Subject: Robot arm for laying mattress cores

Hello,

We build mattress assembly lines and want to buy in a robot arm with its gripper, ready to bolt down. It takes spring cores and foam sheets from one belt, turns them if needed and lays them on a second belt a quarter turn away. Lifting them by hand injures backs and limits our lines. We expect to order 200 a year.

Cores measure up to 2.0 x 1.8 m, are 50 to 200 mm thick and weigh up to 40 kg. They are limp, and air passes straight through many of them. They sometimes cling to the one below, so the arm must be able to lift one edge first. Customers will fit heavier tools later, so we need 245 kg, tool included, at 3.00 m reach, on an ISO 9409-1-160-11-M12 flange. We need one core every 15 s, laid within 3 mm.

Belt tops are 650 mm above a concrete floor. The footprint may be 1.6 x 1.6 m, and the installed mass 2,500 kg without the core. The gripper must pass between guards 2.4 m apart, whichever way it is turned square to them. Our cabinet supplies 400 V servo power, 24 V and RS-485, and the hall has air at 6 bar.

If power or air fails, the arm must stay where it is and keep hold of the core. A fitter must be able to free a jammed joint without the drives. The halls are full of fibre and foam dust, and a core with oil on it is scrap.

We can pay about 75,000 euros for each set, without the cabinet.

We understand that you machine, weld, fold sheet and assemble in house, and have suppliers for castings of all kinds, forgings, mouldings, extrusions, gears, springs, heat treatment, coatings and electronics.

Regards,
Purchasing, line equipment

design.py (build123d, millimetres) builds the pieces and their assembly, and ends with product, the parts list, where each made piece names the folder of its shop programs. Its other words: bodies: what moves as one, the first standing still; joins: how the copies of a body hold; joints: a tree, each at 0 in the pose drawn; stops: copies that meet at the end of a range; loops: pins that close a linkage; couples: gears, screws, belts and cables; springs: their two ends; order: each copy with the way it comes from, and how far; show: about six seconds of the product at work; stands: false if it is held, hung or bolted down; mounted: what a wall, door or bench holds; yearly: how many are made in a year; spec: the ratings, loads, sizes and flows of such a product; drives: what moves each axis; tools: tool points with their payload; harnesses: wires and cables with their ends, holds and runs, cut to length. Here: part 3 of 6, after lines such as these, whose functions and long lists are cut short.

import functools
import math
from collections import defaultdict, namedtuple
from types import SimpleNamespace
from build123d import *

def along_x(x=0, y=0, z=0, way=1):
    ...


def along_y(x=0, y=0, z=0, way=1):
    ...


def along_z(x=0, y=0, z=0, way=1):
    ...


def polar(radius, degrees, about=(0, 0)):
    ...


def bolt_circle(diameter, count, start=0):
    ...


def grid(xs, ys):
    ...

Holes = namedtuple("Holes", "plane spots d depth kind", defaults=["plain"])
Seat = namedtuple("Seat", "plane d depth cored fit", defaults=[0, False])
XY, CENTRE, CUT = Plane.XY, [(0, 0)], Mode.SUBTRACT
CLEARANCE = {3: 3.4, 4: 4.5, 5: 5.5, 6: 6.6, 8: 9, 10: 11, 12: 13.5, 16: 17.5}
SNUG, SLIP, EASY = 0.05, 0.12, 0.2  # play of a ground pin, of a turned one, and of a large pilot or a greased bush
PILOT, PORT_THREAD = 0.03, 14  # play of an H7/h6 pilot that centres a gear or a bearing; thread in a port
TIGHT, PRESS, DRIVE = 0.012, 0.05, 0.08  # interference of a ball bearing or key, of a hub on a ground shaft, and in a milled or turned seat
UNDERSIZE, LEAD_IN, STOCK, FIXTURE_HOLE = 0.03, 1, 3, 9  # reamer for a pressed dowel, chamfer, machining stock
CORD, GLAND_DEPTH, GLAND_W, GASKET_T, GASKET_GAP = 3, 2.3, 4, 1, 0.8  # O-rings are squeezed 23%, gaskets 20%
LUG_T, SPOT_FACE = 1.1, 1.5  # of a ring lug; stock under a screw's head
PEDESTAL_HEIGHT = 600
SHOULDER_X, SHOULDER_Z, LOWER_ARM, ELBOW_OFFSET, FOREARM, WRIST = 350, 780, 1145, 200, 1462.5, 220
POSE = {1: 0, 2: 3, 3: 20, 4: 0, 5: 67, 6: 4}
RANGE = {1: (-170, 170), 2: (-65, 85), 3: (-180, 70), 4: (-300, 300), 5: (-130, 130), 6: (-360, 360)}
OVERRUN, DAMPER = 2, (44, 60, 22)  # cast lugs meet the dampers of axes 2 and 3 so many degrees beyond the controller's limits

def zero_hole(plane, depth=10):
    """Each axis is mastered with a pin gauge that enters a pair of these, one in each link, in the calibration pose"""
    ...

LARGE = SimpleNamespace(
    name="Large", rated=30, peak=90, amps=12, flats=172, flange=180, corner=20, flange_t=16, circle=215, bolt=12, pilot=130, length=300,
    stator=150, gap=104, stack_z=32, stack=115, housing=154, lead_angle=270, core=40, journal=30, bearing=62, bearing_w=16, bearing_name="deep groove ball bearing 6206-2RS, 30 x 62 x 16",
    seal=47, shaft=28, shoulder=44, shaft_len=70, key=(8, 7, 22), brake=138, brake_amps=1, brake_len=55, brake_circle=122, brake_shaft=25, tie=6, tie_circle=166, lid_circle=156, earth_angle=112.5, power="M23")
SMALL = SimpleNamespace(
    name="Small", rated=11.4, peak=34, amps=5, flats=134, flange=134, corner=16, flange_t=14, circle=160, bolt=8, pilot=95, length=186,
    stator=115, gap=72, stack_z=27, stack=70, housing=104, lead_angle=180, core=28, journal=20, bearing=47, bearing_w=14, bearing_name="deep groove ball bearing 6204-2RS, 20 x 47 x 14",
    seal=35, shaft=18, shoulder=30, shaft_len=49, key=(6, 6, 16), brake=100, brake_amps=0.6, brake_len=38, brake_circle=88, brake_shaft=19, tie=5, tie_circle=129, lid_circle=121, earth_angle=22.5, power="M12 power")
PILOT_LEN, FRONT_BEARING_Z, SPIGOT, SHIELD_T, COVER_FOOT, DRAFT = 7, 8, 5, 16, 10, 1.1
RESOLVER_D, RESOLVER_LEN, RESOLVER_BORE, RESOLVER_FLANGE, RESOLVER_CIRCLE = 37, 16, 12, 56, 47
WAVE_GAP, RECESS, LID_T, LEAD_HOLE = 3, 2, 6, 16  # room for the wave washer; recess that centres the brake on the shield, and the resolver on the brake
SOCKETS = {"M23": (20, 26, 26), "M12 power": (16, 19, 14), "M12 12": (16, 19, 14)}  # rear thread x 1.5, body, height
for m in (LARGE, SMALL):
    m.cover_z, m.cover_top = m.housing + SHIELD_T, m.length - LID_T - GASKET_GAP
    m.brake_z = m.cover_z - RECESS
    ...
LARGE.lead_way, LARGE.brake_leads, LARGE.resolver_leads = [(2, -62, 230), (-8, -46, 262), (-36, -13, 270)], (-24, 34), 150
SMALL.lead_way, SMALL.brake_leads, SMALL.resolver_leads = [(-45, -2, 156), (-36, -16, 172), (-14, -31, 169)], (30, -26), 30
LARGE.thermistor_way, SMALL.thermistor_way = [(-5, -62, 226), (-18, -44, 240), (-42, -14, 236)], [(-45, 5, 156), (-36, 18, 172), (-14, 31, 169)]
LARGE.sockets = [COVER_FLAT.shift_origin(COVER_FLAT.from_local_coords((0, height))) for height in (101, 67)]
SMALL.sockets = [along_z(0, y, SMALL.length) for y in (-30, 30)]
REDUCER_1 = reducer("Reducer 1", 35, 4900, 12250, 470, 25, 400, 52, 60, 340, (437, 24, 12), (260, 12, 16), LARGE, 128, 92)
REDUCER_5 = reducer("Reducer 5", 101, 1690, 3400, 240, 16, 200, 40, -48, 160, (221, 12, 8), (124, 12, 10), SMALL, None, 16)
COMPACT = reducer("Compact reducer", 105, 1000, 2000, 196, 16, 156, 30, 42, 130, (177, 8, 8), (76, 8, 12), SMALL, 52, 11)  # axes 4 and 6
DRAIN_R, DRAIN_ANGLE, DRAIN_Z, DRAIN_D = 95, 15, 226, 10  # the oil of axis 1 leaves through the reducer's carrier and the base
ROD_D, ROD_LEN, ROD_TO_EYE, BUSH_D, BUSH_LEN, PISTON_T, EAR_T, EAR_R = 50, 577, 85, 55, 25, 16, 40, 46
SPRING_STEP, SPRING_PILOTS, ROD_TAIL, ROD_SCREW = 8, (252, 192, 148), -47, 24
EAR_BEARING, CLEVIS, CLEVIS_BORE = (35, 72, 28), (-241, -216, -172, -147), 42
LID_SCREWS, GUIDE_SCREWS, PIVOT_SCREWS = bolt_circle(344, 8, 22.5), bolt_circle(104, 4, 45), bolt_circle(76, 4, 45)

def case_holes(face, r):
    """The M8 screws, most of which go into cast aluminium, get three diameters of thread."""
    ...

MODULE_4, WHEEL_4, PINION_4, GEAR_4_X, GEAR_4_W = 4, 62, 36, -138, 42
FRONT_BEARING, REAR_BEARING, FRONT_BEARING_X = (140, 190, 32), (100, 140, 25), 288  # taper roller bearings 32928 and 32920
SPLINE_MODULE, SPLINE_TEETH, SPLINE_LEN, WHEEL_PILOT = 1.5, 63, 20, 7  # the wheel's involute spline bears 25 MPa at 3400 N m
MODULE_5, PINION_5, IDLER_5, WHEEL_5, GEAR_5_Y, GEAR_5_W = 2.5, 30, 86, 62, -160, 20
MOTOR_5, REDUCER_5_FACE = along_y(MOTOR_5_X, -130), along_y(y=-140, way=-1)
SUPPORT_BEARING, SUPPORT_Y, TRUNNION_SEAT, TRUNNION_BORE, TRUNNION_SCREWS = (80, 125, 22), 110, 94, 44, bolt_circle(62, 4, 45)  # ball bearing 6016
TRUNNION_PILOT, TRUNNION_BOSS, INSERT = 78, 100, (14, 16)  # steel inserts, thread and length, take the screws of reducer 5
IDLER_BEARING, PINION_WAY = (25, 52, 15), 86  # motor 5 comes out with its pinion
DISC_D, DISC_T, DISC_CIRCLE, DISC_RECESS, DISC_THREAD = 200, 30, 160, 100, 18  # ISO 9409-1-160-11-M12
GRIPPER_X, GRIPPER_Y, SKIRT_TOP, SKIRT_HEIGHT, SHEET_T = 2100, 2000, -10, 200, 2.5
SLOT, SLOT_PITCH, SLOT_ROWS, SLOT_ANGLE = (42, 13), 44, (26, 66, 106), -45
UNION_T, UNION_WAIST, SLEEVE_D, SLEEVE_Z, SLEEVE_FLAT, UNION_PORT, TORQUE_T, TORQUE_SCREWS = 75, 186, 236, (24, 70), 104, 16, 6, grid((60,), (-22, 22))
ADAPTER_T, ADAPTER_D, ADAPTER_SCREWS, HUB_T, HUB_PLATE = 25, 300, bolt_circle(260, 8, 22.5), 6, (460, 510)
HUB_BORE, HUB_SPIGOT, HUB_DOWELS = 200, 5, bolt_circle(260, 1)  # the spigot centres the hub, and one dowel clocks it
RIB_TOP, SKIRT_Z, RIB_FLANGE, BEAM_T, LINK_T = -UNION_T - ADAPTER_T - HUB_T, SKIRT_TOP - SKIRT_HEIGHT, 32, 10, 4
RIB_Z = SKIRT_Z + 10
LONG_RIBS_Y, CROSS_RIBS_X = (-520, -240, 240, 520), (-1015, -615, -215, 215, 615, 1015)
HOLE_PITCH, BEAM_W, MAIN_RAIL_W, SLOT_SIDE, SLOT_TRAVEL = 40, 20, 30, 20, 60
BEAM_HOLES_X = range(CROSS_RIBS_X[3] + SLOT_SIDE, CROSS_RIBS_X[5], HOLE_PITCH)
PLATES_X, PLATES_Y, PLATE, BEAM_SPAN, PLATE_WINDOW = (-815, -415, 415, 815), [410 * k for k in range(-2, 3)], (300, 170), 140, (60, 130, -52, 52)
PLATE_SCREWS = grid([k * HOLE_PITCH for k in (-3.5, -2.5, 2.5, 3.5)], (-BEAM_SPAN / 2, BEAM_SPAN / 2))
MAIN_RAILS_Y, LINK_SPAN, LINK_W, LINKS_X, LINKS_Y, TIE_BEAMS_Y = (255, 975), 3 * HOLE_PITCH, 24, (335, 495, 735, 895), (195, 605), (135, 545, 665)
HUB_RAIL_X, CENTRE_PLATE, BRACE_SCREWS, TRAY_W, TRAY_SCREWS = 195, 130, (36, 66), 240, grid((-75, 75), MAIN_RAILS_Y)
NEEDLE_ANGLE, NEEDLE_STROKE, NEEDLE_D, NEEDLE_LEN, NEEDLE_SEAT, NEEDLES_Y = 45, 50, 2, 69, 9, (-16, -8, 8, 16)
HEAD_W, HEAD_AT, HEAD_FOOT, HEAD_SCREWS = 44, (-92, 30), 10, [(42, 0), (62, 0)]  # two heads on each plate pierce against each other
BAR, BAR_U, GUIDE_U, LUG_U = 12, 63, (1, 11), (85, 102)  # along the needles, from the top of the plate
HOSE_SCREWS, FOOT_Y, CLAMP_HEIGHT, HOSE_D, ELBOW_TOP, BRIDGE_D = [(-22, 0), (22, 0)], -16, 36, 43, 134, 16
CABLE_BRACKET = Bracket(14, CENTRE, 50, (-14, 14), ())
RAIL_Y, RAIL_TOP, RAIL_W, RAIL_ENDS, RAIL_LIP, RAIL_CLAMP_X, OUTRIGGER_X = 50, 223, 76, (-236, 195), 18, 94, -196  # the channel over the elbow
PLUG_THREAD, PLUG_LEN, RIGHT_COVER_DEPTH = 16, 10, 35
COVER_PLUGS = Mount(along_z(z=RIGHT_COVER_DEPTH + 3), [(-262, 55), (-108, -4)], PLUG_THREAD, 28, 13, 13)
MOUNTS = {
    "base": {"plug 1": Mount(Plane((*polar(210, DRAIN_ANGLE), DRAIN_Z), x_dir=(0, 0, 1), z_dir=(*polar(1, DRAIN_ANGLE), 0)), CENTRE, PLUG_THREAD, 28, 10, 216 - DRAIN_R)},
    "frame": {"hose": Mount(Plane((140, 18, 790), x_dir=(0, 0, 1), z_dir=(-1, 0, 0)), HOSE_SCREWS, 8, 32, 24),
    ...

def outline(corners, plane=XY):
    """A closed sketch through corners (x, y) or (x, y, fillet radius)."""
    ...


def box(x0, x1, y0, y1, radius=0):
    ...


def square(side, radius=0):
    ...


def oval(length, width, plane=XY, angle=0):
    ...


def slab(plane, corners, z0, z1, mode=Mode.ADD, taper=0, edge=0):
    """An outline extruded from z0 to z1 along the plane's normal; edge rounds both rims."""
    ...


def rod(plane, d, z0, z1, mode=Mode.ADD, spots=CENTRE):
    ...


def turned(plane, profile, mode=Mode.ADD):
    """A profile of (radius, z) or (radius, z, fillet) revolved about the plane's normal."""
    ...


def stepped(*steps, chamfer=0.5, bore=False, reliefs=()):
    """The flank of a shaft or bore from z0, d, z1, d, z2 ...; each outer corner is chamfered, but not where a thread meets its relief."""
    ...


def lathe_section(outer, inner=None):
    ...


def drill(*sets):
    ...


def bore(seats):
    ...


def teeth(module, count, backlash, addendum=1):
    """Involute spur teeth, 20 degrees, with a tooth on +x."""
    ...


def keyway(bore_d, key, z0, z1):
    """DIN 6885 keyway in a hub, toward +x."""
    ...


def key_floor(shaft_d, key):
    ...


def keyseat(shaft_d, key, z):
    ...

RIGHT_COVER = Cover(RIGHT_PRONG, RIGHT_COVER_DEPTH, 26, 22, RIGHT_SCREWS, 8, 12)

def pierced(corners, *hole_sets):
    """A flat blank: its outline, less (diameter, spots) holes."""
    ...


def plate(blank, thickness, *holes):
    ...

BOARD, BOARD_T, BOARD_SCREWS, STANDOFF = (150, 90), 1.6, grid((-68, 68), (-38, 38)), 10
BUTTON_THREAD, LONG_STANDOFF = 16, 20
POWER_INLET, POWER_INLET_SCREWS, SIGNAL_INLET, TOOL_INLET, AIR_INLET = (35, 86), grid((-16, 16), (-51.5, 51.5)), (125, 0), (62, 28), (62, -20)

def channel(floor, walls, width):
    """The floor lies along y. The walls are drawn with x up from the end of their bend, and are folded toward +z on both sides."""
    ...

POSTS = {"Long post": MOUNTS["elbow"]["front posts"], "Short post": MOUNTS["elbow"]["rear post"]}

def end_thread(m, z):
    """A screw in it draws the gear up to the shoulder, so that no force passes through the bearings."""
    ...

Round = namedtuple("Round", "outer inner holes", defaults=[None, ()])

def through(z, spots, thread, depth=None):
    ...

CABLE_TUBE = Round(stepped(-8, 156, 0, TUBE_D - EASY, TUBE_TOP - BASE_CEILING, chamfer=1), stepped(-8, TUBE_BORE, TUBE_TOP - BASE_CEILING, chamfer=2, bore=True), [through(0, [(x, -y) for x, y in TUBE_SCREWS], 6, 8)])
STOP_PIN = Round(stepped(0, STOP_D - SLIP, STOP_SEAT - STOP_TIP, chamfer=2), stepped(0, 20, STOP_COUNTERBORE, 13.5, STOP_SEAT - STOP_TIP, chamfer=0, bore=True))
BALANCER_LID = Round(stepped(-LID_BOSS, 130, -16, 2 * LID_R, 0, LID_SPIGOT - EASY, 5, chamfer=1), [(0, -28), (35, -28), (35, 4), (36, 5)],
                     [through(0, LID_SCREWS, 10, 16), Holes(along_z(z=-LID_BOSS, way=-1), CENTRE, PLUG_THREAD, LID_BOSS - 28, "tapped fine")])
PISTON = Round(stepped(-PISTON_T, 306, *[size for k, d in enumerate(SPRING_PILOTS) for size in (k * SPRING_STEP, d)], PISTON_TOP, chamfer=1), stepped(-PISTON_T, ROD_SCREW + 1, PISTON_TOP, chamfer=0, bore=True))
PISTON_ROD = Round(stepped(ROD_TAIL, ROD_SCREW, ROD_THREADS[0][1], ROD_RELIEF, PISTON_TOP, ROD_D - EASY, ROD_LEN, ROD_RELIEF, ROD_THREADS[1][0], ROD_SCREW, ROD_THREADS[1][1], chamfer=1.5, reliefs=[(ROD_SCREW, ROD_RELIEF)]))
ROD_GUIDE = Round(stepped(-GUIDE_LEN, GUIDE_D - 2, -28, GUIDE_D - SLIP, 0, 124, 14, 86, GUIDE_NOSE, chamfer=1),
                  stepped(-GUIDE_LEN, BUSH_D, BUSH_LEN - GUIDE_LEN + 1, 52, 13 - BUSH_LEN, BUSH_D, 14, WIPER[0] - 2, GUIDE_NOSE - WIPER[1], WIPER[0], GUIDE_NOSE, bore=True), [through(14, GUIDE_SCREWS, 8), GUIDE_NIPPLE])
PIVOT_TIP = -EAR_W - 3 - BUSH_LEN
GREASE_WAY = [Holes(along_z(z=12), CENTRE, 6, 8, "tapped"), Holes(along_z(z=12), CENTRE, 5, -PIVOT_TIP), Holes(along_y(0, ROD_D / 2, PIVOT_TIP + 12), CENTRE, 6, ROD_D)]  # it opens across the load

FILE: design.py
PIVOT_PIN = Round(stepped(PIVOT_TIP, ROD_D - EASY, 0, 96, 12, chamfer=1), None, [through(12, PIVOT_SCREWS, 8), *GREASE_WAY])
# The end screw clamps the ear bearing's inner ring between the pin's shoulder and a sleeve that slides in the left lug, so the lugs are not squeezed.
CLEVIS_W = CLEVIS[3] - CLEVIS[0]
EAR_SHOULDER = (CLEVIS_W - EAR_BEARING[2]) / 2
EAR_PIN = Round(stepped(-8, 54, 0, CLEVIS_BORE - SNUG, EAR_SHOULDER, EAR_BEARING[0] - TIGHT, CLEVIS_W - 0.5, chamfer=1), None, [Holes(along_z(z=CLEVIS_W - 0.5), CENTRE, 12, 26, "tapped")])
EAR_SPACER = Round(stepped(0, CLEVIS_BORE - SLIP, EAR_SHOULDER + 0.5), stepped(0, EAR_BEARING[0] + SNUG, EAR_SHOULDER + 0.5, bore=True))
IDLER_SPACER = Round(stepped(0, 32, 5), stepped(0, IDLER_BEARING[0] + EASY, 5, bore=True))
BUSH_FLANGE = 65
FLANGED_BUSH = Round(stepped(-BUSH_LEN, BUSH_D + DRIVE, 0, BUSH_FLANGE, 3), stepped(-BUSH_LEN, ROD_D, 3, bore=True))
TRUNNION_LEN = SUPPORT_Y + SUPPORT_BEARING[2] - TRUNNION_SEAT
# The trunnion stays off the floor of its pilot, so that its screws clamp the bearing's inner ring on the spacer.
WRIST_TRUNNION = Round(stepped(0.5, TRUNNION_PILOT - SNUG, 7, SUPPORT_BEARING[0] + TIGHT, TRUNNION_LEN, 92, TRUNNION_LEN + 6), stepped(0.5, TRUNNION_BORE, TRUNNION_LEN + 6, chamfer=2, bore=True), [through(TRUNNION_LEN + 6, TRUNNION_SCREWS, 8)])
TRUNNION_SPACER = Round(stepped(0, 92, SUPPORT_Y - TRUNNION_BOSS), stepped(0, SUPPORT_BEARING[0] + EASY, SUPPORT_Y - TRUNNION_BOSS, bore=True))
IDLER_AXLE = Round(stepped(0.5, IDLER_BEARING[0] - SNUG, 28, 32, 31), stepped(0.5, 11, 20, 17, 31, chamfer=0, bore=True))

TOOL_SCREWS, TOOL_DOWEL = bolt_circle(DISC_CIRCLE, 12, 90)[1:], [polar(DISC_CIRCLE / 2, 90)]
TURNING_DISC = Round(stepped(-4, DISC_D, DISC_T, chamfer=1), stepped(-4, COMPACT.carrier, 0, 42, DISC_T - 18, DISC_RECESS, DISC_T, bore=True),
                     [through(DISC_T - 18, bolt_circle(*COMPACT.out_bolts[:2]), 12), Holes(along_z(z=DISC_T), TOOL_SCREWS, 12, DISC_THREAD, "tapped"), Holes(along_z(z=DISC_T), TOOL_DOWEL, 12 - UNDERSIZE, 15, "reamed"), zero_hole(along_x(DISC_D / 2, 0, 12), 8)])
ADAPTER_TOP, ADAPTER_DOWELS = ADAPTER_T + HUB_SPIGOT, [(y, x) for x, y in HUB_DOWELS]
ADAPTER = Round(stepped(-5, DISC_RECESS - SLIP, 0, ADAPTER_D, ADAPTER_T, HUB_BORE - 2 * EASY, ADAPTER_TOP, chamfer=1), stepped(-5, 86, ADAPTER_TOP, bore=True),
                [through(ADAPTER_TOP, TOOL_SCREWS, 12), Holes(along_z(way=-1), [(x, -y) for x, y in TOOL_DOWEL], 12 + PILOT, 15, "reamed"),
                 Holes(along_z(z=ADAPTER_T), ADAPTER_SCREWS, 12, ADAPTER_T, "tapped through"), Holes(along_z(z=ADAPTER_T), ADAPTER_DOWELS, 12 - UNDERSIZE, 18, "reamed")])
NEEDLE = Round([(0.1, 0), ((NEEDLE_D + PILOT) / 2, 6), ((NEEDLE_D + PILOT) / 2, NEEDLE_LEN)])
LONG_POST, SHORT_POST = (Round(stepped(0, 28, length), stepped(0, 11, length, chamfer=0, bore=True)) for length in (RAIL_TOP - SHEET_T - mount.plane.origin.Z for mount in POSTS.values()))


def round_piece(shape):
    with BuildPart() as piece:
        turned(XY, lathe_section(shape.outer, shape.inner) + [(0, shape.outer[0][1])] * bool(shape.inner and shape.inner[0][0] == 0))
        drill(*shape.holes)
    return piece.part


def make_cable_tube():
    return round_piece(CABLE_TUBE)


def make_stop_pin():
    return round_piece(STOP_PIN)


def make_balancer_lid():
    return round_piece(BALANCER_LID)


def make_piston():
    return round_piece(PISTON)


def make_piston_rod():
    return round_piece(PISTON_ROD)


def make_rod_guide():
    return round_piece(ROD_GUIDE)


def make_pivot_pin():
    return round_piece(PIVOT_PIN)


def make_ear_pin():
    return round_piece(EAR_PIN)


def make_ear_spacer():
    return round_piece(EAR_SPACER)


def make_idler_spacer():
    return round_piece(IDLER_SPACER)


def make_flanged_bush():
    return round_piece(FLANGED_BUSH)


def make_wrist_trunnion():
    return round_piece(WRIST_TRUNNION)


def make_trunnion_spacer():
    return round_piece(TRUNNION_SPACER)


def make_idler_axle():
    return round_piece(IDLER_AXLE)


def make_turning_disc():
    return round_piece(TURNING_DISC)


def make_adapter():
    return round_piece(ADAPTER)


def make_long_post():
    return round_piece(LONG_POST)


def make_short_post():
    return round_piece(SHORT_POST)


def make_needle():
    return round_piece(NEEDLE)


LINK_EAR = [(-ROD_TO_EYE, -26, 3), (-39, -26, 12), *[(*polar(EAR_R / math.cos(math.pi / 8), 45 * k - 112.5), EAR_R) for k in range(6)], (-39, 26, 12), (-ROD_TO_EYE, 26, 3)]
LINK_EAR_SEATS = {"+Z": [Seat(along_z(z=-EAR_BEARING[2] / 2), EAR_BEARING[1] - 2 * TIGHT, (EAR_T + EAR_BEARING[2]) / 2, 0, True), Seat(along_z(z=-EAR_T / 2 - 1), 66, 7)]}
LINK_EAR_HOLES = [Holes(along_x(-ROD_TO_EYE, way=-1), CENTRE, ROD_SCREW, 34.5, "tapped"), Holes(along_y(y=-EAR_R, way=-1), CENTRE, 6, 11, "tapped through")]  # rod, grease nipple
CIRCLIP, CIRCLIP_GROOVE = 2.5, (75, 2.65)  # DIN 472, bore 72


def make_link_ear():
    with BuildPart() as ear:
        slab(XY, LINK_EAR, -EAR_T / 2, EAR_T / 2)
        bore(LINK_EAR_SEATS)
        rod(along_z(z=EAR_BEARING[2] / 2), CIRCLIP_GROOVE[0], 0, CIRCLIP_GROOVE[1], CUT)
        drill(*LINK_EAR_HOLES)
    return ear.part


# ======== Spur gears
Gear = namedtuple("Gear", "module count width backlash inner key holes splined", defaults=[None, (), False])
# Each gear's teeth are thinned by so much. The pair of axis 4 follows its reducer, so it is matched and lapped, to 0.8 arcmin of play; the lapping is left out
BACKLASH, FINE_BACKLASH = 0.1, 0.015
SPLINE_START, SPLINE_PLAY = GEAR_4_W - 2 - SPLINE_LEN, 0.02
KEYED_HUB = (stepped(0, SMALL.shaft - TIGHT, GEAR_5_W, chamfer=0.3, bore=True), (SMALL.shaft, SMALL.key), [Holes(along_z(z=GEAR_5_W), bolt_circle(44, 2, 90), 6, GEAR_5_W, "tapped through")])  # H7/k6, with threads for a puller
GEARS = {
    "Axis 4 wheel": Gear(MODULE_4, WHEEL_4, GEAR_4_W, FINE_BACKLASH, stepped(0, REAR_BEARING[0] + PRESS + PILOT, SPLINE_START, SPLINE_MODULE * (SPLINE_TEETH - 2), GEAR_4_W, bore=True), splined=True),
    "Axis 4 pinion": Gear(MODULE_4, PINION_4, 38, FINE_BACKLASH, stepped(0, 40, 24, 96, 38, bore=True), None, [through(24, bolt_circle(*COMPACT.out_bolts[:2]), 12)]),
    "Axis 5 pinion": Gear(MODULE_5, PINION_5, GEAR_5_W, BACKLASH, *KEYED_HUB),
    "Axis 5 idler": Gear(MODULE_5, IDLER_5, GEAR_5_W, BACKLASH, stepped(0, 46, 2, IDLER_BEARING[1] - TIGHT, GEAR_5_W, bore=True), None, [Holes(along_z(z=GEAR_5_W), bolt_circle(130, 8), 25, GEAR_5_W)]),
    "Axis 5 wheel": Gear(MODULE_5, WHEEL_5, GEAR_5_W, BACKLASH, *KEYED_HUB)}


def spline_bore():
    return teeth(SPLINE_MODULE, SPLINE_TEETH, -SPLINE_PLAY, 1.2)


def spur_gear(gear):
    with BuildPart() as wheel:
        extrude(teeth(gear.module, gear.count, gear.backlash), gear.width)
        turned(XY, lathe_section(gear.inner), CUT)
        if gear.key:
            keyway(*gear.key, 0, gear.width)
        if gear.splined:
            extrude(spline_bore(), gear.width, mode=CUT)
        drill(*gear.holes)
    return wheel.part


def make_axis_4_wheel():
    return spur_gear(GEARS["Axis 4 wheel"])


def make_axis_4_pinion():
    return spur_gear(GEARS["Axis 4 pinion"])


def make_axis_5_pinion():
    return spur_gear(GEARS["Axis 5 pinion"])


def make_axis_5_idler():
    return spur_gear(GEARS["Axis 5 idler"])


def make_axis_5_wheel():
    return spur_gear(GEARS["Axis 5 wheel"])


# ======== Gripper ========
# Ribs and skirts lie in XY with y up, as they come off the laser; their end flanges are folded toward +z.
RIB_HEIGHT, RIB_CHORD, RIB_POST, RIB_CELLS, CLIP_T, SKIRT_SCREW_Z = RIB_TOP - RIB_Z, 20, 22, 6, 2, (22, 58)
RIB_SCREW_Z = [z + SKIRT_Z - RIB_Z for z in SKIRT_SCREW_Z]
LONG_RIB, CROSS_RIB, RIB_SCREW = GRIPPER_X - 2 * SHEET_T, GRIPPER_Y - 2 * SHEET_T, 22
CORNER_SCREW_Z, PEEPHOLE, PEEPHOLE_FROM_END = (*SKIRT_SCREW_Z, 118, 180), 22, 220
VALVE_AT, VALVE_SCREWS, BOX_AT, BOX_FEET = (0, 850), [(-60, 0), (60, 0)], (0, 690), grid((-85, 85), (-25, 25))  # on the left tray


def flange_blank(height, screws=RIB_SCREW_Z):
    return pierced([(0, 0), (RIB_FLANGE - 2 * SHEET_T, 0, 4), (RIB_FLANGE - 2 * SHEET_T, height, 4), (0, height)], (CLEARANCE[5], [(RIB_SCREW - 2 * SHEET_T, z) for z in screws]))


def flanged(web, length, height, screws=RIB_SCREW_Z):
    with BuildPart() as part:
        extrude(web, SHEET_T)
        for way, end in ((1, -1), (-1, 0)):
            revolve(part.faces().sort_by(Axis.X)[end], Axis((way * (length / 2 - 2 * SHEET_T), 0, 2 * SHEET_T), (0, -way, 0)), 90)
            extrude(Plane((way * length / 2, 0, 2 * SHEET_T), x_dir=(0, 0, 1), z_dir=(-1, 0, 0)) * flange_blank(height, screws), way * SHEET_T)
    return part.part


def rib_web(length, crossings, slot_from_top):
    """A truss web, half-lapped where other ribs cross it."""
    ends, low, high, windows = [-length / 2, *crossings, length / 2], RIB_CHORD, RIB_HEIGHT - RIB_CHORD, []
    for a, b in [(a + RIB_POST, b - RIB_POST) for a, b in zip(ends, ends[1:]) if b - a > RIB_HEIGHT]:
        cell = (b - a) / RIB_CELLS
        for k in range(RIB_CELLS + 1):
            x, (base, tip) = a + k * cell, (high, low + 5) if k % 2 else (low, high - 5)
            windows.append(outline([(max(x - cell + 6, a), base, 4), (min(x + cell - 6, b), base, 4), (x, tip, 4)]))
    with BuildSketch() as web:
        add(outline(box(2 * SHEET_T - length / 2, length / 2 - 2 * SHEET_T, 0, RIB_HEIGHT)))
        with Locations(*[(x, RIB_HEIGHT * slot_from_top) for x in crossings]):
            Rectangle(SHEET_T + 0.2, RIB_HEIGHT, mode=CUT)
        add(windows, mode=CUT)
    return web.sketch


def make_long_rib():
    return flanged(rib_web(LONG_RIB, CROSS_RIBS_X, True), LONG_RIB, RIB_HEIGHT)


def make_cross_rib():
    return flanged(rib_web(CROSS_RIB, LONG_RIBS_Y, False), CROSS_RIB, RIB_HEIGHT)


def rib_screws(ribs, outward):
    """The long ribs' flanges point away from the middle, the cross ribs' toward it."""
    return grid([x + outward * math.copysign(RIB_SCREW - SHEET_T / 2, x) for x in ribs], SKIRT_SCREW_Z)


SIDE_SKIRT_SCREWS = rib_screws(CROSS_RIBS_X, -1) + grid((RIB_SCREW - GRIPPER_X / 2, GRIPPER_X / 2 - RIB_SCREW), CORNER_SCREW_Z)
END_SKIRT_SCREWS = rib_screws(LONG_RIBS_Y, 1)


def skirt_web(length, screws):
    with BuildSketch() as web:
        add(pierced(box(-length / 2, length / 2, 0, SKIRT_HEIGHT), (CLEARANCE[5], screws)))
        with Locations(*[(0, SKIRT_HEIGHT - row) for row in SLOT_ROWS]), GridLocations(SLOT_PITCH, 0, int((length - 40) // SLOT_PITCH), 1):
            SlotOverall(*SLOT, rotation=SLOT_ANGLE, mode=CUT)
        with Locations(*[(side * (length / 2 - PEEPHOLE_FROM_END), SKIRT_SCREW_Z[1]) for side in (1, -1)]):
            RectangleRounded(PEEPHOLE, PEEPHOLE, 2, mode=CUT)
    return web.sketch


def end_skirt_web():
    return mirror(skirt_web(CROSS_RIB - 4 * SHEET_T, END_SKIRT_SCREWS), Plane.YZ)


def make_side_skirt():
    return plate(skirt_web(GRIPPER_X, SIDE_SKIRT_SCREWS), SHEET_T)


def make_end_skirt():
    return flanged(end_skirt_web(), CROSS_RIB, SKIRT_HEIGHT, CORNER_SCREW_Z)


HUB_HOLES = [Holes(along_z(z=HUB_T), HUB_DOWELS, 12 + EASY, HUB_T + 1)]


def make_hub_plate():
    return plate(pierced(box(-HUB_PLATE[0] / 2, HUB_PLATE[0] / 2, -HUB_PLATE[1] / 2, HUB_PLATE[1] / 2, 30), (HUB_BORE, CENTRE), (CLEARANCE[12], ADAPTER_SCREWS), (90, grid((-150, 150), (-172, 172)))), HUB_T, *HUB_HOLES)


def both_sides(values):
    return [side * v for v in values for side in (-1, 1)]


HEAD_BEAMS_Y = [y + side for y in PLATES_Y for side in both_sides([BEAM_SPAN / 2])]


def make_slotted_rail():
    """It is welded under a cross rib, which stands beside its slots."""
    with BuildPart() as rail:
        with BuildSketch():
            add(pierced(box(-SLOT_SIDE - 8, 12, 10 - GRIPPER_Y / 2, GRIPPER_Y / 2 - 10, 4), (CLEARANCE[5], grid([0], both_sides(MAIN_RAILS_Y + TIE_BEAMS_Y)))))
            with Locations(*grid([0], HEAD_BEAMS_Y)):
                SlotCenterToCenter(SLOT_TRAVEL, CLEARANCE[5], rotation=90, mode=CUT)
        extrude(amount=SHEET_T)
    return rail.part


# Flat bars along x with a row of threads: width, and where the threads are
Bar = namedtuple("Bar", "width holes")
BAR_END = 13
NEEDLE_BEAM = Bar(BEAM_W, BEAM_HOLES_X)
MAIN_RAIL = Bar(MAIN_RAIL_W, sorted(both_sides(range(BEAM_HOLES_X[-1], 0, -HOLE_PITCH))))
HUB_BRACE = Bar(MAIN_RAIL_W, (*BRACE_SCREWS, HUB_RAIL_X * math.sqrt(2)))


def bar_threads(bar):
    return Holes(along_z(z=BEAM_T), grid(bar.holes, [0]), 5, BEAM_T, "tapped through")


def tapped_bar(bar):
    return plate(outline(box(bar.holes[0] - BAR_END, bar.holes[-1] + BAR_END, -bar.width / 2, bar.width / 2)), BEAM_T, bar_threads(bar))


def make_needle_beam():
    return tapped_bar(NEEDLE_BEAM)


def make_main_rail():
    return tapped_bar(MAIN_RAIL)


def make_hub_brace():
    return tapped_bar(HUB_BRACE)


LINK_SCREWS, HUB_RAIL_SCREWS = grid(both_sides([LINK_SPAN / math.sqrt(2)]), [0]), grid(both_sides([HUB_RAIL_X, MAIN_RAILS_Y[0]]), [0])
CENTRE_SCREWS = [spot for r in BRACE_SCREWS for spot in bolt_circle(2 * r, 4, 45)]
PLATE_HEAD_SCREWS = [(side * (HEAD_AT[0] + x), side * HEAD_AT[1]) for x, _ in HEAD_SCREWS for side in (1, -1)]


def flat_link(screws, width):
    with BuildPart() as link:
        extrude(oval(2 * max(screws)[0] + width, width), LINK_T)
        rod(XY, CLEARANCE[5], 0, LINK_T, CUT, screws)
    return link.part


def make_diagonal_link():
    return flat_link(LINK_SCREWS, LINK_W)


def make_hub_rail():
    return flat_link(HUB_RAIL_SCREWS, MAIN_RAIL_W)


def make_centre_plate():
    return plate(pierced(square(CENTRE_PLATE, 16), (CLEARANCE[5], CENTRE_SCREWS), (30, CENTRE)), LINK_T)


def make_head_plate():
    """It presses on the work; the needles come through its two windows."""
    with BuildPart() as sole:
        extrude(pierced(box(-PLATE[0] / 2, PLATE[0] / 2, -PLATE[1] / 2, PLATE[1] / 2, 8), (CLEARANCE[5], PLATE_SCREWS + PLATE_HEAD_SCREWS)), LINK_T)
        for turn in (0, 180):
            slab(XY.rotated((0, 0, turn)), box(*PLATE_WINDOW, 6), 0, LINK_T, CUT)
    return sole.part


def tray_blanks():
    """The walls are slotted like the skirt, and part where a long rib crosses."""
    edge, lip, rib = TRAY_W / 2 - 2 * SHEET_T, 30, LONG_RIBS_Y[-1]
    y0, y1 = MAIN_RAILS_Y[0] - MAIN_RAIL_W / 2, MAIN_RAILS_Y[1] + MAIN_RAIL_W / 2
    feet = [(x + at[0], y + at[1]) for at, spots in ((VALVE_AT, VALVE_SCREWS), (BOX_AT, BOX_FEET)) for x, y in spots]
    with BuildSketch() as floor:
        add(pierced(box(-edge, edge, y0, y1), (CLEARANCE[5], TRAY_SCREWS + feet)))
        for span in ((275, 450), (470, 640), (745, 825), (880, 955)):
            add(outline(box(12 - edge, edge - 12, *span, 10)), mode=CUT)
    with BuildSketch() as walls:
        for a, b in ((y0 + 20, rib - 20), (rib + 20, y1 - 10)):
            add(outline([(0, a), (lip, a, 4), (lip, b, 4), (0, b)]))
            with Locations((16, (a + b) / 2)), GridLocations(0, SLOT_PITCH / 2, 1, int((b - a - 12) // (SLOT_PITCH / 2))):
                SlotOverall(22, 9, rotation=SLOT_ANGLE, mode=CUT)
    return floor.sketch, walls.sketch


def make_tray():
    return channel(*tray_blanks(), TRAY_W)


# The head stands on z = 0; its needles run along SLIDE's normal through the origin, where its nose dips into the plate's window.
SLIDE = Plane((0, 0, 0), x_dir=(0, 1, 0), z_dir=(math.cos(math.radians(NEEDLE_ANGLE)), 0, math.sin(math.radians(NEEDLE_ANGLE))))


def on_slide(u, v, radius=0):
    point = SLIDE.from_local_coords((0, v, u))
    return point.X, point.Z, radius


HEAD_OUTLINE = [on_slide(GUIDE_U[0], 6, 1), on_slide(GUIDE_U[0], -5, 1), (24, on_slide(GUIDE_U[0], -5)[1]), (27, 0), (on_slide(LUG_U[1], -14)[0], 0), on_slide(LUG_U[1], -14), on_slide(LUG_U[1], 14, 2), on_slide(LUG_U[0], 14, 2),
                on_slide(LUG_U[0], -14, 5), (on_slide(LUG_U[0], -14)[0], HEAD_FOOT, 5), (21, HEAD_FOOT, 2), on_slide(GUIDE_U[1], -7, 1), on_slide(GUIDE_U[1], 6, 1)]
HEAD_HOLES = [Holes(along_z(way=-1), HEAD_SCREWS, 5, HEAD_FOOT, "tapped through"), Holes(SLIDE.offset(LUG_U[1]), CENTRE, 16, LUG_U[1] - LUG_U[0], "tapped fine"),
              Holes(Plane(SLIDE.offset(GUIDE_U[0]).origin, SLIDE.x_dir, -SLIDE.z_dir), grid(NEEDLES_Y, [0]), 2.2, GUIDE_U[1])]
BAR_HOLES = [Holes(along_z(z=BAR), CENTRE, 6, BAR, "tapped through"), Holes(along_z(way=-1), grid(NEEDLES_Y, [0]), NEEDLE_D, NEEDLE_SEAT, "reamed")]


def make_needle_head():
    with BuildPart() as head:
        slab(along_y(way=-1), HEAD_OUTLINE, -HEAD_W / 2, HEAD_W / 2)
        drill(*HEAD_HOLES)
    return head.part


def make_needle_bar():
    return plate(outline(box(-HEAD_W / 2, HEAD_W / 2, -BAR / 2, BAR / 2)), BAR, *BAR_HOLES)


# ======== Bought parts, drawn to their outer sizes

def ring(bore_d, outside, z0, z1):
    with BuildPart() as part:
        rod(XY, outside, z0, z1)
        if bore_d:
            rod(XY, bore_d, z0, z1, CUT)
    return part.part


def revolved(profile, *holes):
    with BuildPart() as part:
        turned(XY, profile)
        drill(*holes)
    return part.part


def hexagon(flats):
    return bolt_circle(flats / math.cos(math.pi / 6), 6)


HEADS = {3: (5.5, 2.5), 4: (7, 3), 5: (8.5, 4), 6: (10, 5), 8: (13, 6), 10: (16, 8), 12: (18, 10), 16: (24, 14)}  # ISO 4762: head, key


def cap_screw(d, length, head=None):
    head_d, key, height = head or (*HEADS[d], d)
    with BuildPart() as screw:
        turned(XY, [(0, -length), (d / 2, -length), (d / 2, 0), (head_d / 2, 0), (head_d / 2, 0.9 * height), (head_d / 2 - 0.1 * height, height), (0, height)])
        slab(XY, hexagon(key), 0.45 * height, height, CUT)
    return screw.part


def hexagon_part(flats, height, bore_d=0, shank=None):
    with BuildPart() as part:
        slab(XY, hexagon(flats), 0, height)
        rod(XY, shank[0], -shank[1], 0) if shank else rod(XY, bore_d, 0, height, CUT)
    return part.part


def locking_nut(d, flats, height, collar):
    with BuildPart() as nut:
        add(hexagon_part(flats, height, d))
        turned(XY, [(d / 2, height), (0.47 * flats, height), (0.4 * flats, collar), (d / 2, collar)])
    return nut.part


def oil_plug():
    """It seals in its taper thread, with sealant."""
    with BuildPart() as plug:
        rod(XY, PLUG_THREAD, -PLUG_LEN, 0)
        slab(XY, hexagon(8), -5, 0, CUT)
    return plug.part


def grease_nipple():
    with BuildPart() as nipple:
        add(hexagon_part(7, 3, shank=(6, 5)))
        turned(XY, [(0, 1), (2.5, 3), (0, 3)], CUT)
    return nipple.part


def countersunk_screw(d, length):
    """ISO 10642; z = 0 on top of the head."""
    with BuildPart() as screw:
        turned(XY, [(0, -length), (d / 2, -length), (d / 2, -0.62 * d), (1.12 * d, 0), (0, 0)])
        slab(XY, hexagon(0.6 * d), -0.4 * d, 0, CUT)
    return screw.part


def circlip():
    with BuildPart() as clip:
        add(ring(64, CIRCLIP_GROOVE[0], 0, CIRCLIP))
        slab(XY, box(-50, 0, -7, 7), 0, CIRCLIP, CUT)
    return clip.part


def wave_washer(m):
    """Its crests are drawn 0.3 into the bearing that they press."""
    r, t, crest = m.bearing / 2 - 0.5, 0.5, WAVE_GAP + 0.3
    wave = [(x * r, z) for x, z in ((-1.1, 0), (-0.9, 0), (-0.55, crest - t), (-0.45, crest - t), (-0.05, 0), (0.05, 0), (0.45, crest - t), (0.55, crest - t), (0.9, 0), (1.1, 0))]
    with BuildPart() as washer:
        add(ring(2 * r - 7, 2 * r, -1, crest + 1))
        slab(along_y(way=-1), wave + [(x, z + t) for x, z in wave[::-1]], -2 * r, 2 * r, Mode.INTERSECT)
    return washer.part


def o_ring(bore_d):
    with BuildPart() as seal:
        Torus((bore_d + CORD) / 2, CORD / 2)
    return seal.part


def bearing_ring(size, outer, taper=False):
    """One ring of a bearing on z = 0; the rolling elements are drawn as a ridge of the inner ring."""
    r0, r1, w = size[0] / 2, size[1] / 2, size[2]
    a, b, c = (r0 + (r1 - r0) * f for f in (0.3, 0.7, 0.82))
    if taper:
        return revolved([(a + 4.1, 0), (r1, 0), (r1, 0.8 * w), (c + 0.1, 0.8 * w)] if outer else [(r0, 1), (a + 4, 1), (c, 0.8 * w), (a + 3, 0.8 * w), (a + 3, w), (r0, w)])
    if outer:
        return revolved([(b, 0), (r1, 0), (r1, w), (b, w), (b, 0.75 * w + 0.05), (c + 0.03, 0.75 * w + 0.05), (c + 0.03, 0.25 * w - 0.05), (b, 0.25 * w - 0.05)])
    return revolved([(r0, 0), (a, 0), (a, 0.25 * w), (c, 0.25 * w), (c, 0.75 * w), (a, 0.75 * w), (a, w), (r0, w)])


def keyed_hub(profile, shaft, key, z0, z1):
    with BuildPart() as hub:
        turned(XY, lathe_section(profile))
        rod(XY, shaft, z0, z1, CUT)
        keyway(shaft, key, z0, z1)
    return hub.part


def parallel_key(key):
    return plate(oval(key[2], key[0] + TIGHT, along_x(), 90), key[1])


def brake_body(m):
    """Friction plate, armature and coil body, with a notch for the stator's leads."""
    r, pocket, hub = m.brake / 2, m.lead_r - 10, m.brake_shaft / 2 + 9
    with BuildPart() as brake:
        turned(XY, [(hub, 0), (r, 0), (r, m.brake_len), (RESOLVER_D / 2, m.brake_len), (RESOLVER_D / 2, m.brake_len - RECESS), (hub - 7, m.brake_len - RECESS), (hub - 7, 25), (hub, 25), (hub, 13.1), (pocket, 13.1), (pocket, 4.9), (hub, 4.9)])
        slab(XY.rotated((0, 0, m.lead_angle)), box(m.lead_r - 7, r + 10, -9, 9, 5), 0, m.brake_len, CUT)
        drill(through(m.brake_len, m.brake_bolts, 5), *brake_threads(m))
    return brake.part


def brake_threads(m):
    return [Holes(along_z(z=m.brake_len), bolt_circle(RESOLVER_CIRCLE, 2, 90), 3, 7)]


def brake_disc(m):
    return keyed_hub(stepped(2, m.brake_shaft + 16, 5, 2 * m.lead_r - 22, 13, m.brake_shaft + 16, 24, chamfer=0), m.brake_shaft, m.key, 2, 24)


def resolver_stator():
    outside = stepped(0.2 - RECESS, RESOLVER_D - PILOT, 0, RESOLVER_FLANGE, 3, RESOLVER_D, RESOLVER_LEN, chamfer=0)
    return revolved(lathe_section(outside, stepped(0.2 - RECESS, 28, 0.5, 24.6, RESOLVER_LEN, chamfer=0)), through(3, bolt_circle(RESOLVER_CIRCLE, 2, 90), 3))


def brake_button():
    """The button lies below the rim of its guard."""
    back = 0.1 - LONG_STANDOFF
    return revolved([(0, back), (BUTTON_THREAD / 2, back), (BUTTON_THREAD / 2, 0), (10.5, 0), (10.5, 6), (8, 6), (8, 2), (6, 2), (6, 4), (0, 4)])


def socket(kind, shank=6):
    thread, body, height = SOCKETS[kind]
    return revolved([(0, -shank), (thread / 2, -shank), (thread / 2, 0), (body / 2, 0), (body / 2, 4), (body / 2 - 2, 4), (body / 2 - 2, height), (0, height)])


def reducer_span(r):
    """Ends of the case and of the carrier. Reducer 5 has its output on the far side of the housing."""
    return ((8 - r.out, r.length), (-r.out, r.length - 2)) if r.out > 0 else ((-r.flange_t, r.length), (2 - r.flange_t, -r.out))


def reducer_case(r):
    """The pin ring, whose rib lies between the two main bearings."""
    (z0, z1), inside, body = reducer_span(r)[0], (r.carrier - SNUG) / 2 + 0.05, (r.body - SNUG) / 2
    nose = [(body, z0), (body, -r.flange_t)] * (r.out > 0)
    spots = bolt_circle(*r.case_bolts[:2], 180 / r.case_bolts[1])
    sunk = [Holes(along_z(z=z0, way=-1), spots, 14, 8)] * (r.out < 0)
    return revolved([(inside, z0), *nose, (r.flange / 2, -r.flange_t), (r.flange / 2, 0), (body, 0), (body, z1 - 1), (body - 1, z1), (inside, z1), (inside, 18), (inside - 10, 18), (inside - 10, 0), (inside, 0)],
                    through(0, spots, r.case_bolts[2], r.flange_t), *sunk)


def carrier_threads(r):
    return [Holes(along_z(z=-r.out, way=-1), bolt_circle(*r.out_bolts[:2]), r.out_bolts[2], 1.5 * r.out_bolts[2] + 3)]


def reducer_carrier(r):
    (z0, z1), outside = reducer_span(r)[1], (r.carrier - SNUG) / 2
    flank = [(outside - 1, z0), (outside, z0 + 1), (outside, -0.05), (outside - 10.5, -0.05), (outside - 10.5, 18.05), (outside, 18.05), (outside, z1 - 1), (outside - 1, z1)]
    if r is REDUCER_1:  # hollow, with a neck for the centre gear
        return revolved([(60, z0), *flank, (76, z1), (76, 57.9), (70, 57.9), (70, 80.1), (76, 80.1), (76, 84), (60, 84)], *carrier_threads(r), Holes(along_z(z=z1), [polar(DRAIN_R, DRAIN_ANGLE)], DRAIN_D, z1 - z0))
    if r is REDUCER_5:  # screwed through from the input side
        spots = bolt_circle(*r.out_bolts[:2], 15)
        return revolved([(15.05, z0), *flank, (15.05, z1), (15.05, 18.05), (22.05, 18.05), (22.05, -0.05), (15.05, -0.05)], through(z1, spots, 10, z1 - z0), Holes(along_z(z=z0, way=-1), spots, 17, 16))
    pocket, pilot = r.motor.shaft / 2 + 10.1, [(0, z0 - 3), (20 - TIGHT / 2, z0 - 3), (20 - TIGHT / 2, z0)] if r is COMPACT else [(0, z0)]
    return revolved([*pilot, *flank, (pocket, z1), (pocket, -12.1), (0, -12.1)], *carrier_threads(r))


def input_gear(r):
    tip, shoulder = r.gap - r.motor.shaft_len, r.gap - r.motor.shoulder
    return keyed_hub(stepped(tip if r is REDUCER_1 else -12, r.motor.shaft + 20, shoulder), r.motor.shaft - 2 * TIGHT, r.motor.key, tip - 1, shoulder)


INPUT_5_SHOULDER = GEAR_5_Y - REDUCER_5_FACE.origin.Y
INPUT_5_TIP, INPUT_5_KEY = INPUT_5_SHOULDER - GEAR_5_W + 1, INPUT_5_SHOULDER - GEAR_5_W / 2 + 1
GEAR_WASHER = 3.5


def input_shaft():
    with BuildPart() as shaft:
        turned(XY, lathe_section(stepped(INPUT_5_TIP, SMALL.shaft, INPUT_5_SHOULDER, 30, 0, 44, 18, 30, 40, chamfer=0)))
        keyseat(SMALL.shaft, SMALL.key, INPUT_5_KEY)
        drill(end_thread(SMALL, INPUT_5_TIP))
    return shaft.part


def damper():
    with BuildPart() as block:
        slab(XY, box(-DAMPER[0] / 2, DAMPER[0] / 2, -DAMPER[1] / 2, DAMPER[1] / 2, 8), 0, DAMPER[2], taper=6)
        drill(through(DAMPER[2], CENTRE, 8), Holes(along_z(z=DAMPER[2]), CENTRE, 16, DAMPER[2] - 5))
    return block.part


CLAMP_THREADS = [Holes(along_z(way=-1), CENTRE, 8, 13)]


def hose_clamp():
    with BuildPart() as clamp:
        turned(along_x(z=CLAMP_HEIGHT), [(0, -20), (31, -20, 4), (31, 20, 4), (0, 20)])
        slab(XY, box(-18, 18, -20, 20, 4), 0, 20)
        rod(along_x(z=CLAMP_HEIGHT), HOSE_D, -21, 21, CUT)
        drill(*CLAMP_THREADS)
    return clamp.part


INLET_THREADS = [Holes(along_z(way=-1), POWER_INLET_SCREWS, 4, 7)]


def power_inlet():
    """Bulkhead housing of size 16 B: screws at 103 x 32."""
    with BuildPart() as inlet:
        slab(XY, box(-21.5, 21.5, -56.5, 56.5, 4), 0, 8)
        slab(XY, box(-21, 21, -46, 46, 6), 8, 28)
        slab(XY, box(-17, 17, -41, 41, 2), -12, 0)
        slab(XY, box(-17, 17, -41, 41, 3), 16, 28, CUT)
        drill(*INLET_THREADS)
    return inlet.part


VALVE_THREADS, VALVE_PORTS = [Holes(along_z(way=-1), VALVE_SCREWS, 5, 10)], (-39, -13, 13, 39)


def valve_bank():
    with BuildPart() as bank:
        slab(XY, box(-70, 70, -35, 35, 3), 0, 28)
        for x in VALVE_PORTS:
            slab(XY, box(x - 11, x + 11, -35, 35, 2), 28, 56)
        drill(*VALVE_THREADS)
    return bank.part


# The gripper's control box stands on z = 0. Its glands: one for the switches of each row, the bus, the valves
BOX, BOX_WALL, BOX_BOSS, BOX_LID_SCREWS, GLAND_LEN = (200, 120, 84), 3, 10, grid((-92, 92), (-52, 52)), 22
BOX_GLANDS = [*[along_x(side * BOX[0] / 2, y, 48, side) for side, y in ((-1, 14), (-1, -22), (1, -22), (1, 14))], along_y(0, -BOX[1] / 2, 64, -1), along_y(70, BOX[1] / 2, 64)]
BOX_THREADS = [Holes(along_z(way=-1), BOX_FEET, 5, 8.5), Holes(along_z(z=BOX_BOSS), BOARD_SCREWS, 3, 8), Holes(along_z(z=BOX[2]), BOX_LID_SCREWS, 4, 12)]


def box_outline(inset=0):
    return box(inset - BOX[0] / 2, BOX[0] / 2 - inset, inset - BOX[1] / 2, BOX[1] / 2 - inset, 8 - inset)


def control_box():
    with BuildPart() as case:
        slab(XY, box_outline(), 0, BOX[2])
        slab(XY, box_outline(BOX_WALL), BOX_WALL, BOX[2], CUT)
        rod(XY, 12, BOX_WALL, BOX[2], spots=BOX_LID_SCREWS)
        rod(XY, 11, BOX_WALL, BOX_BOSS, spots=BOX_FEET)
        rod(XY, 7, BOX_WALL, BOX_BOSS, spots=BOARD_SCREWS)
        drill(*BOX_THREADS, *[Holes(plane, CENTRE, 16, BOX_WALL) for plane in BOX_GLANDS])
    return case.part


def cable_gland(cable_d):
    with BuildPart() as gland:
        add(hexagon_part(20, 5, shank=(16, 6)))
        turned(XY, [(0, 5), (9.5, 5), (9.5, GLAND_LEN, 4), (0, GLAND_LEN)])
        rod(XY, cable_d, -6, GLAND_LEN, CUT)
    return gland.part


UNION_RECESS = 6
SLEEVE_THREAD = [Holes(along_y(0, SLEEVE_FLAT, sum(SLEEVE_Z) / 2), CENTRE, 6, 10.5)]


def union_rotor():
    """ISO 9409-1-160-11-M12 on both faces; its two outlets open in the recess."""
    outside = stepped(-5, DISC_RECESS - SLIP, 0, DISC_D, SLEEVE_Z[0] - SNUG, UNION_WAIST - SLIP, SLEEVE_Z[1] + SNUG, DISC_D, UNION_T, chamfer=1)
    return revolved([(0, -5), *outside, (DISC_RECESS / 2, UNION_T), (DISC_RECESS / 2, UNION_T - UNION_RECESS), (0, UNION_T - UNION_RECESS)], through(UNION_T, TOOL_SCREWS, 12),
                    Holes(along_z(way=-1), [(x, -y) for x, y in TOOL_DOWEL], 12 + PILOT, 15), Holes(along_z(z=UNION_T), TOOL_DOWEL, 12 - UNDERSIZE, 15))


def union_sleeve():
    """It has a flat for the torque arm, and one for the two inlets."""
    with BuildPart() as sleeve:
        turned(XY, lathe_section(stepped(SLEEVE_Z[0], SLEEVE_D, SLEEVE_Z[1], chamfer=3), stepped(SLEEVE_Z[0], UNION_WAIST, SLEEVE_Z[1], chamfer=0)))
        slab(XY, box(-SLEEVE_D, SLEEVE_FLAT, -SLEEVE_D, SLEEVE_FLAT), *SLEEVE_Z, Mode.INTERSECT)
        drill(*SLEEVE_THREAD)
    return sleeve.part

def edge_clip():
    """It grips the chord of a rib that lies along x; a cable tie goes round its bar."""
    with BuildPart() as clip:
        slab(along_x(), box(-3.5, 3.5, -9, CLIP_T), -6, 6)
        slab(along_x(), box(-16, 16, 0, CLIP_T), -2.5, 2.5)
        slab(along_x(), box(-SHEET_T / 2, SHEET_T / 2, -9, 0), -6, 6, CUT)
    return clip.part


CYLINDER_LEN, CYLINDER_NOSE, CYLINDER_EYE, ROD_TIP, ROD_THREAD = 102, 17, 110, -38, 16  # ISO 6432, bore 16
CYLINDER_PORTS = {"pierce": Holes(along_y(0, -10, 96, -1), CENTRE, 5, 5), "release": Holes(along_y(0, -10, 6, -1), CENTRE, 5, 5)}
SWITCH_LEAD = along_y(12, -3.5, 50, -1)


def cylinder_body():
    """The nose points to -z."""
    with BuildPart() as body:
        turned(XY, [(3.03, -CYLINDER_NOSE), (8, -CYLINDER_NOSE), (8, 0), (10, 0), (10, 12), (8.7, 12), (8.7, 90), (10, 90), (10, CYLINDER_LEN), (0, CYLINDER_LEN), (0, 80), (8, 80), (8, 72 - NEEDLE_STROKE), (3.03, 72 - NEEDLE_STROKE)])
        slab(along_x(), [(-8, CYLINDER_LEN), (8, CYLINDER_LEN), (8, CYLINDER_EYE + 8, 7), (-8, CYLINDER_EYE + 8, 7)], -5.9, 5.9)
        rod(along_x(z=CYLINDER_EYE), 6, -6, 6, CUT)
        drill(*CYLINDER_PORTS.values())
    return body.part


def cylinder_switch():
    """It senses both ends of the stroke, and clips on the barrel."""
    with BuildPart() as switch:
        rod(XY, 20, 45, 57)
        slab(XY, box(-11, 0, -11, 11), 45, 57, CUT)
        slab(XY, box(8.2, 15.5, -3.5, 3.5, 1), 22, 80)
        rod(XY, 17.4, 22, 80, CUT)
    return switch.part


def push_in_fitting(ways):
    with BuildPart() as fitting:
        turned(XY, lathe_section(stepped(-4, 5, 0, 9, 12, chamfer=0)))
        rod(along_x(z=12), 11, -18 if ways == 2 else -6, 18)
    return fitting.part


# ======== Where every copy goes, in the order of assembly ========
BASE = Pos(0, 0, PEDESTAL_HEIGHT) * Rot(0, 0, -90)
FRAME = BASE * Rot(0, 0, POSE[1])
ARM = FRAME * Pos(SHOULDER_X, 0, SHOULDER_Z) * Rot(0, POSE[2], 0)
ELBOW = ARM * Pos(0, 0, LOWER_ARM) * Rot(0, POSE[3], 0) * Pos(0, 0, ELBOW_OFFSET)
TUBE = ELBOW * Rot(POSE[4], 0, 0)
FORK = TUBE * Pos(FOREARM, 0, 0)
TILT = FORK * Rot(0, POSE[5], 0)
DISC = TILT * Rot(POSE[6], 0, 0) * along_x(WRIST - DISC_T).location
TOOL = TILT * Rot(POSE[6], 0, 0) * Pos(WRIST, 0, 0) * Rot(0, -90, 0)
FLIP = Rot(180, 0, 0)
PLACES, BODIES, ORDER, JOINS, JOINTS, COUPLES, MOTORS, CLAMPS, TIES = defaultdict(list), defaultdict(list), [], [], [], [], {}, {}, {}


def point(place, *at):
    return [round(v, 3) for v in (place * Pos(*at or (0, 0, 0))).position]


def way(place, *towards):
    return [round(v, 6) for v in (place * Pos(*towards or (0, 0, 1))).position - place.position]


def copy(piece, body, place):
    PLACES[piece].append(place)
    BODIES[body].append(f"{piece}-{len(PLACES[piece])}")
    return BODIES[body][-1]


def step(steps, names, place, side=1, travel=100):
    """These copies come in along the z axis of that place."""
    steps.append({"put": names, "from": way(place, 0, 0, side), "travel": travel})


def put(steps, piece, body, place, side=1, travel=100, **joins):
    name = copy(piece, body, place)
    step(steps, [name], place, side, travel)
    JOINS.extend([name, other, how] for how, others in joins.items() for other in ([others] if isinstance(others, str) else others))
    return name


def pattern(steps, piece, body, place, spots, z=0, travel=70, side=1, **joins):
    names = [copy(piece, body, place * Pos(x, y, z)) for x, y in spots]
    step(steps, names, place, side, travel)
    JOINS.extend([name, other, how] for name in names for how, other in joins.items())
    return names


def group(steps, name, inner, place, side=1, travel=200):
    steps.append({"group": name, "steps": inner})
    step(steps, ["@" + name], place, side, travel)


def bearing(steps, piece, inner_body, outer_body, place, housing=None, side=1, travel=150, shaft=None):
    """It is pressed into the housing, or onto the shaft; returns its inner and outer ring."""
    names = [copy(f"{piece} inner ring", inner_body, place), copy(f"{piece} outer ring", outer_body, place)]
    step(steps, names, place, side, travel)
    JOINS.extend([name, seat, "press"] for name, seat in zip(names, (shaft, housing)) if seat)
    return names


def hinge(name, on, moves, place, axis=(0, 0, 1), **more):
    JOINTS.append({"name": name, "type": "hinge", "on": on, "moves": moves, "at": point(place), "axis": way(place, *axis), **more})


def axis(n, on, moves, place, direction, **more):
    hinge(f"axis {n}", on, moves, place, direction, range=[end - POSE[n] for end in RANGE[n]], **more)


def couple(follows, drive, ratio, *between, **more):
    COUPLES.append({"follows": follows, "drive": drive, "ratio": ratio, "between": list(between), **more})


def fit_o_ring(steps, d, body, face, travel=200):
    put(steps, f"O-ring {d}", body, face * Pos(0, 0, -GLAND_DEPTH / 2), travel=travel)


def fit_key(steps, m, body, shaft, place, shaft_d, z):
    put(steps, f"{m.name} key", body, place * Pos(key_floor(shaft_d, m.key), 0, z), travel=30, press=shaft)
    steps[-1]["from"] = way(place, 1, 0, 0)


def fit_motor(steps, n, m, body, place):
    """The shield is warmed to go over the rear bearing. Its joint faces stay bare, for the earth path, and take anaerobic flange sealant."""
    own, spindle, rotor, size, at = [], [], f"rotor {n}", m.name, lambda z: place * Pos(0, 0, z)
    housing = put(own, f"{size} motor housing", body, place)
    put(own, f"{size} wave washer", body, at(FRONT_BEARING_Z - WAVE_GAP))
    stator = put(own, f"{size} stator", body, at(m.stack_z), travel=130, glue=housing)
    shaft = put(spindle, f"{size} motor shaft", rotor, place)
    magnets = put(spindle, f"{size} rotor", rotor, at(m.stack_z), travel=220, press=shaft)
    bearing(spindle, f"{size} motor bearing", rotor, body, at(FRONT_BEARING_Z), side=-1, shaft=shaft)
    rear = bearing(spindle, f"{size} motor bearing", rotor, body, at(m.rear_bearing_z), shaft=shaft)
    group(own, f"spindle {n}", spindle, place, travel=220)
    put(own, f"{size} motor shield", body, at(m.housing), press=rear[1])
    fit_key(own, m, rotor, shaft, place, m.brake_shaft, m.brake_key_z)
    brake = [copy(f"{size} brake", body, at(m.brake_z)), copy(f"{size} brake disc", rotor, at(m.brake_z))]
    step(own, brake, place)
    pattern(own, f"Screw M5x{65 if m is LARGE else 50}", body, place, m.brake_bolts, m.resolver_z)
    resolver = [copy("Resolver stator", body, at(m.resolver_z)), copy("Resolver rotor", rotor, at(m.resolver_z))]
    step(own, resolver, place)
    JOINS.append([resolver[1], shaft, "glue"])
    pattern(own, "Screw M3x8", body, place, brake_threads(m)[0].spots, m.resolver_z + 3)
    put(own, f"{size} motor cover", body, place)
    pattern(own, f"Screw M{m.tie}x40", body, place, m.ties, m.cover_z + COVER_FOOT, 200)
    put(own, "Lock washer M4", body, place * m.earth.location)
    earth = put(own, "Screw M4x8", body, place * m.earth.offset(0.5 + LUG_T).location)
    put(own, f"{size} motor gasket", body, at(m.cover_top - (GASKET_T - GASKET_GAP) / 2))
    lid = []
    put(lid, f"{size} motor lid", body, at(m.length - LID_T))
    sockets = [put(own if m is LARGE else lid, piece, body, place * plane.location) for piece, plane in zip((f"{size} power socket", "Resolver socket"), m.sockets)]
    wired = own[-1]["put"][0]
    group(own, f"motor lid {n}", lid, place)
    pattern(own, "Screw M4x16", body, place, m.lid_screws, m.length)
    put(own, f"{size} motor seal", body, at(-PILOT_LEN), -1, press=housing)
    fit_key(own, m, rotor, shaft, place, m.shaft, m.key_z)
    for gear in [name for name in BODIES[rotor] if "input gear" in name]:  # it comes loose with its reducer, and is pressed on at the bench
        step(own, [gear], place, -1)
        JOINS.append([gear, shaft, "press"])
    fit_o_ring(steps, m.pilot, body, place, 420)
    group(steps, f"motor {n}", own, place, travel=420)
    pattern(steps, "Screw M12x30" if m is LARGE else "Screw M8x25", body, place, m.bolts, m.flange_t, 420)
    hinge(rotor, body, rotor, at(FRONT_BEARING_Z + m.bearing_w / 2))
    MOTORS[n] = SimpleNamespace(size=m, place=place, stator=stator, magnets=magnets, shaft=shaft, brake=brake[0], resolver=resolver[0], sockets=sockets, earth=earth, wired=wired)


def fit_reducer(steps, r, n, host, output, motor_place, drive, turn=0):
    """The reducer goes into its housing from the output side; returns its output face, z pointing out."""
    place = motor_place * Pos(0, 0, -r.gap)
    names = [copy(f"{r.name} case", host, place), copy(f"{r.name} carrier", output, place * Rot(0, 0, turn)), copy(f"{r.name} input gear", f"rotor {n}", place)]
    fit_o_ring(steps, r.body, host, place * FLIP)
    step(steps, names[:2], place, -1, 200)
    pattern(steps, "Screw M8x40" if r is COMPACT else "Screw M12x45", host, place * FLIP, case_holes(XY, r).spots, r.flange_t, 120)
    couple(f"rotor {n}", drive, r.ratio, names[2], names[1], unit=True)
    return place * Rot(0, 0, turn) * Pos(0, 0, -r.out) * FLIP


def fit_cover(steps, piece, cover, body, place, screw, gasket=None):
    if gasket:
        put(steps, gasket, body, place * Pos(0, 0, -(GASKET_T + GASKET_GAP) / 2))
    name = put(steps, piece, body, place)
    pattern(steps, screw, body, place, cover.screws, cover.seat)
    if cover is RIGHT_COVER:
        pattern(steps, "Oil plug", body, place, COVER_PLUGS.spots, COVER_PLUGS.plane.origin.Z)
    return name


def fit_board(steps, piece, body, panel, far_face, screws, flipped=False):
    """A board on clinch standoffs; far_face is the panel's other side, z toward the board. A flipped board faces its panel, behind the buttons."""
    standoff, height = ("Long standoff", LONG_STANDOFF) if flipped else ("Standoff", STANDOFF)
    pattern(steps, standoff, body, far_face, screws, side=-1, press=panel)
    place = far_face * Pos(0, 0, height + BOARD_T) * FLIP if flipped else far_face * Pos(0, 0, height)
    put(steps, piece, body, place, -1 if flipped else 1)
    pattern(steps, "Screw M3x8", body, far_face, screws, height + BOARD_T)


def fit_bracket(piece, b, body, place, names, outer=True, turns=(0, 0), steps=ORDER):
    """An angle bracket with its hose clamps, or with a place for a cable tie."""
    bracket = put(steps, piece, body, place, travel=30)
    pattern(steps, "Screw M8x16" if b.t < 6 else "Screw M8x20", body, place, b.screws, b.t, 30)
    if not b.clamps:
        TIES[names] = bracket, place
    for name, x, turn in zip(names, b.clamps, turns):
        seat = place * along_y(x, b.web + b.t * outer, b.height, 1 if outer else -1).location * Rot(0, 0, turn)
        fit_clamp(steps, name, body, seat, b.t)


def fit_clamp(steps, name, body, seat, t):
    CLAMPS[name] = {"by": put(steps, "Hose clamp", body, seat, travel=20), "at": point(seat, 0, 0, CLAMP_HEIGHT), "along": way(seat, 1, 0, 0)}
    put(steps, f"Screw M8x{max(n for n in (12, 16, 20) if n - t < CLAMP_THREADS[0].depth)}", body, seat * FLIP * Pos(0, 0, t), travel=20)


def fit_stay(piece, stay, place, outer):
    own = []
    put(own, piece, "frame", place)
    for name, (x, y, turn) in stay.clamps.items():
        fit_clamp(own, name, "frame", place * Pos(x, y, stay.t * outer) * Rot(0, 0, turn) * Rot(180 * (not outer), 0, 0), stay.t)
    group(ORDER, piece.lower(), own, place, travel=30)
    pattern(ORDER, "Screw M8x25", "frame", place, HOSE_SCREWS, stay.t, 30)


def fit_mounts(link, place, steps=ORDER):
    for name, mount in MOUNTS[link].items():
        seat = place * mount.plane.location
        if name.startswith("plug"):
            put(steps, "Oil plug", link, seat, travel=20)
        elif name.startswith("damper"):
            put(steps, "Damper", link, seat, travel=20)
            put(steps, "Screw M8x16", link, seat * Pos(0, 0, 5), travel=40)
        elif name.endswith("tie"):
            fit_bracket("Cable bracket", CABLE_BRACKET, link, seat, name)


# Cap screws are class 12.9 with zinc flake; they and the piston rod's threads take thread locker, and the gearboxes are filled with oil last
# Pedestal, MAG welded
foot = put(ORDER, "Foot plate", "base", Pos(0, 0, 0))
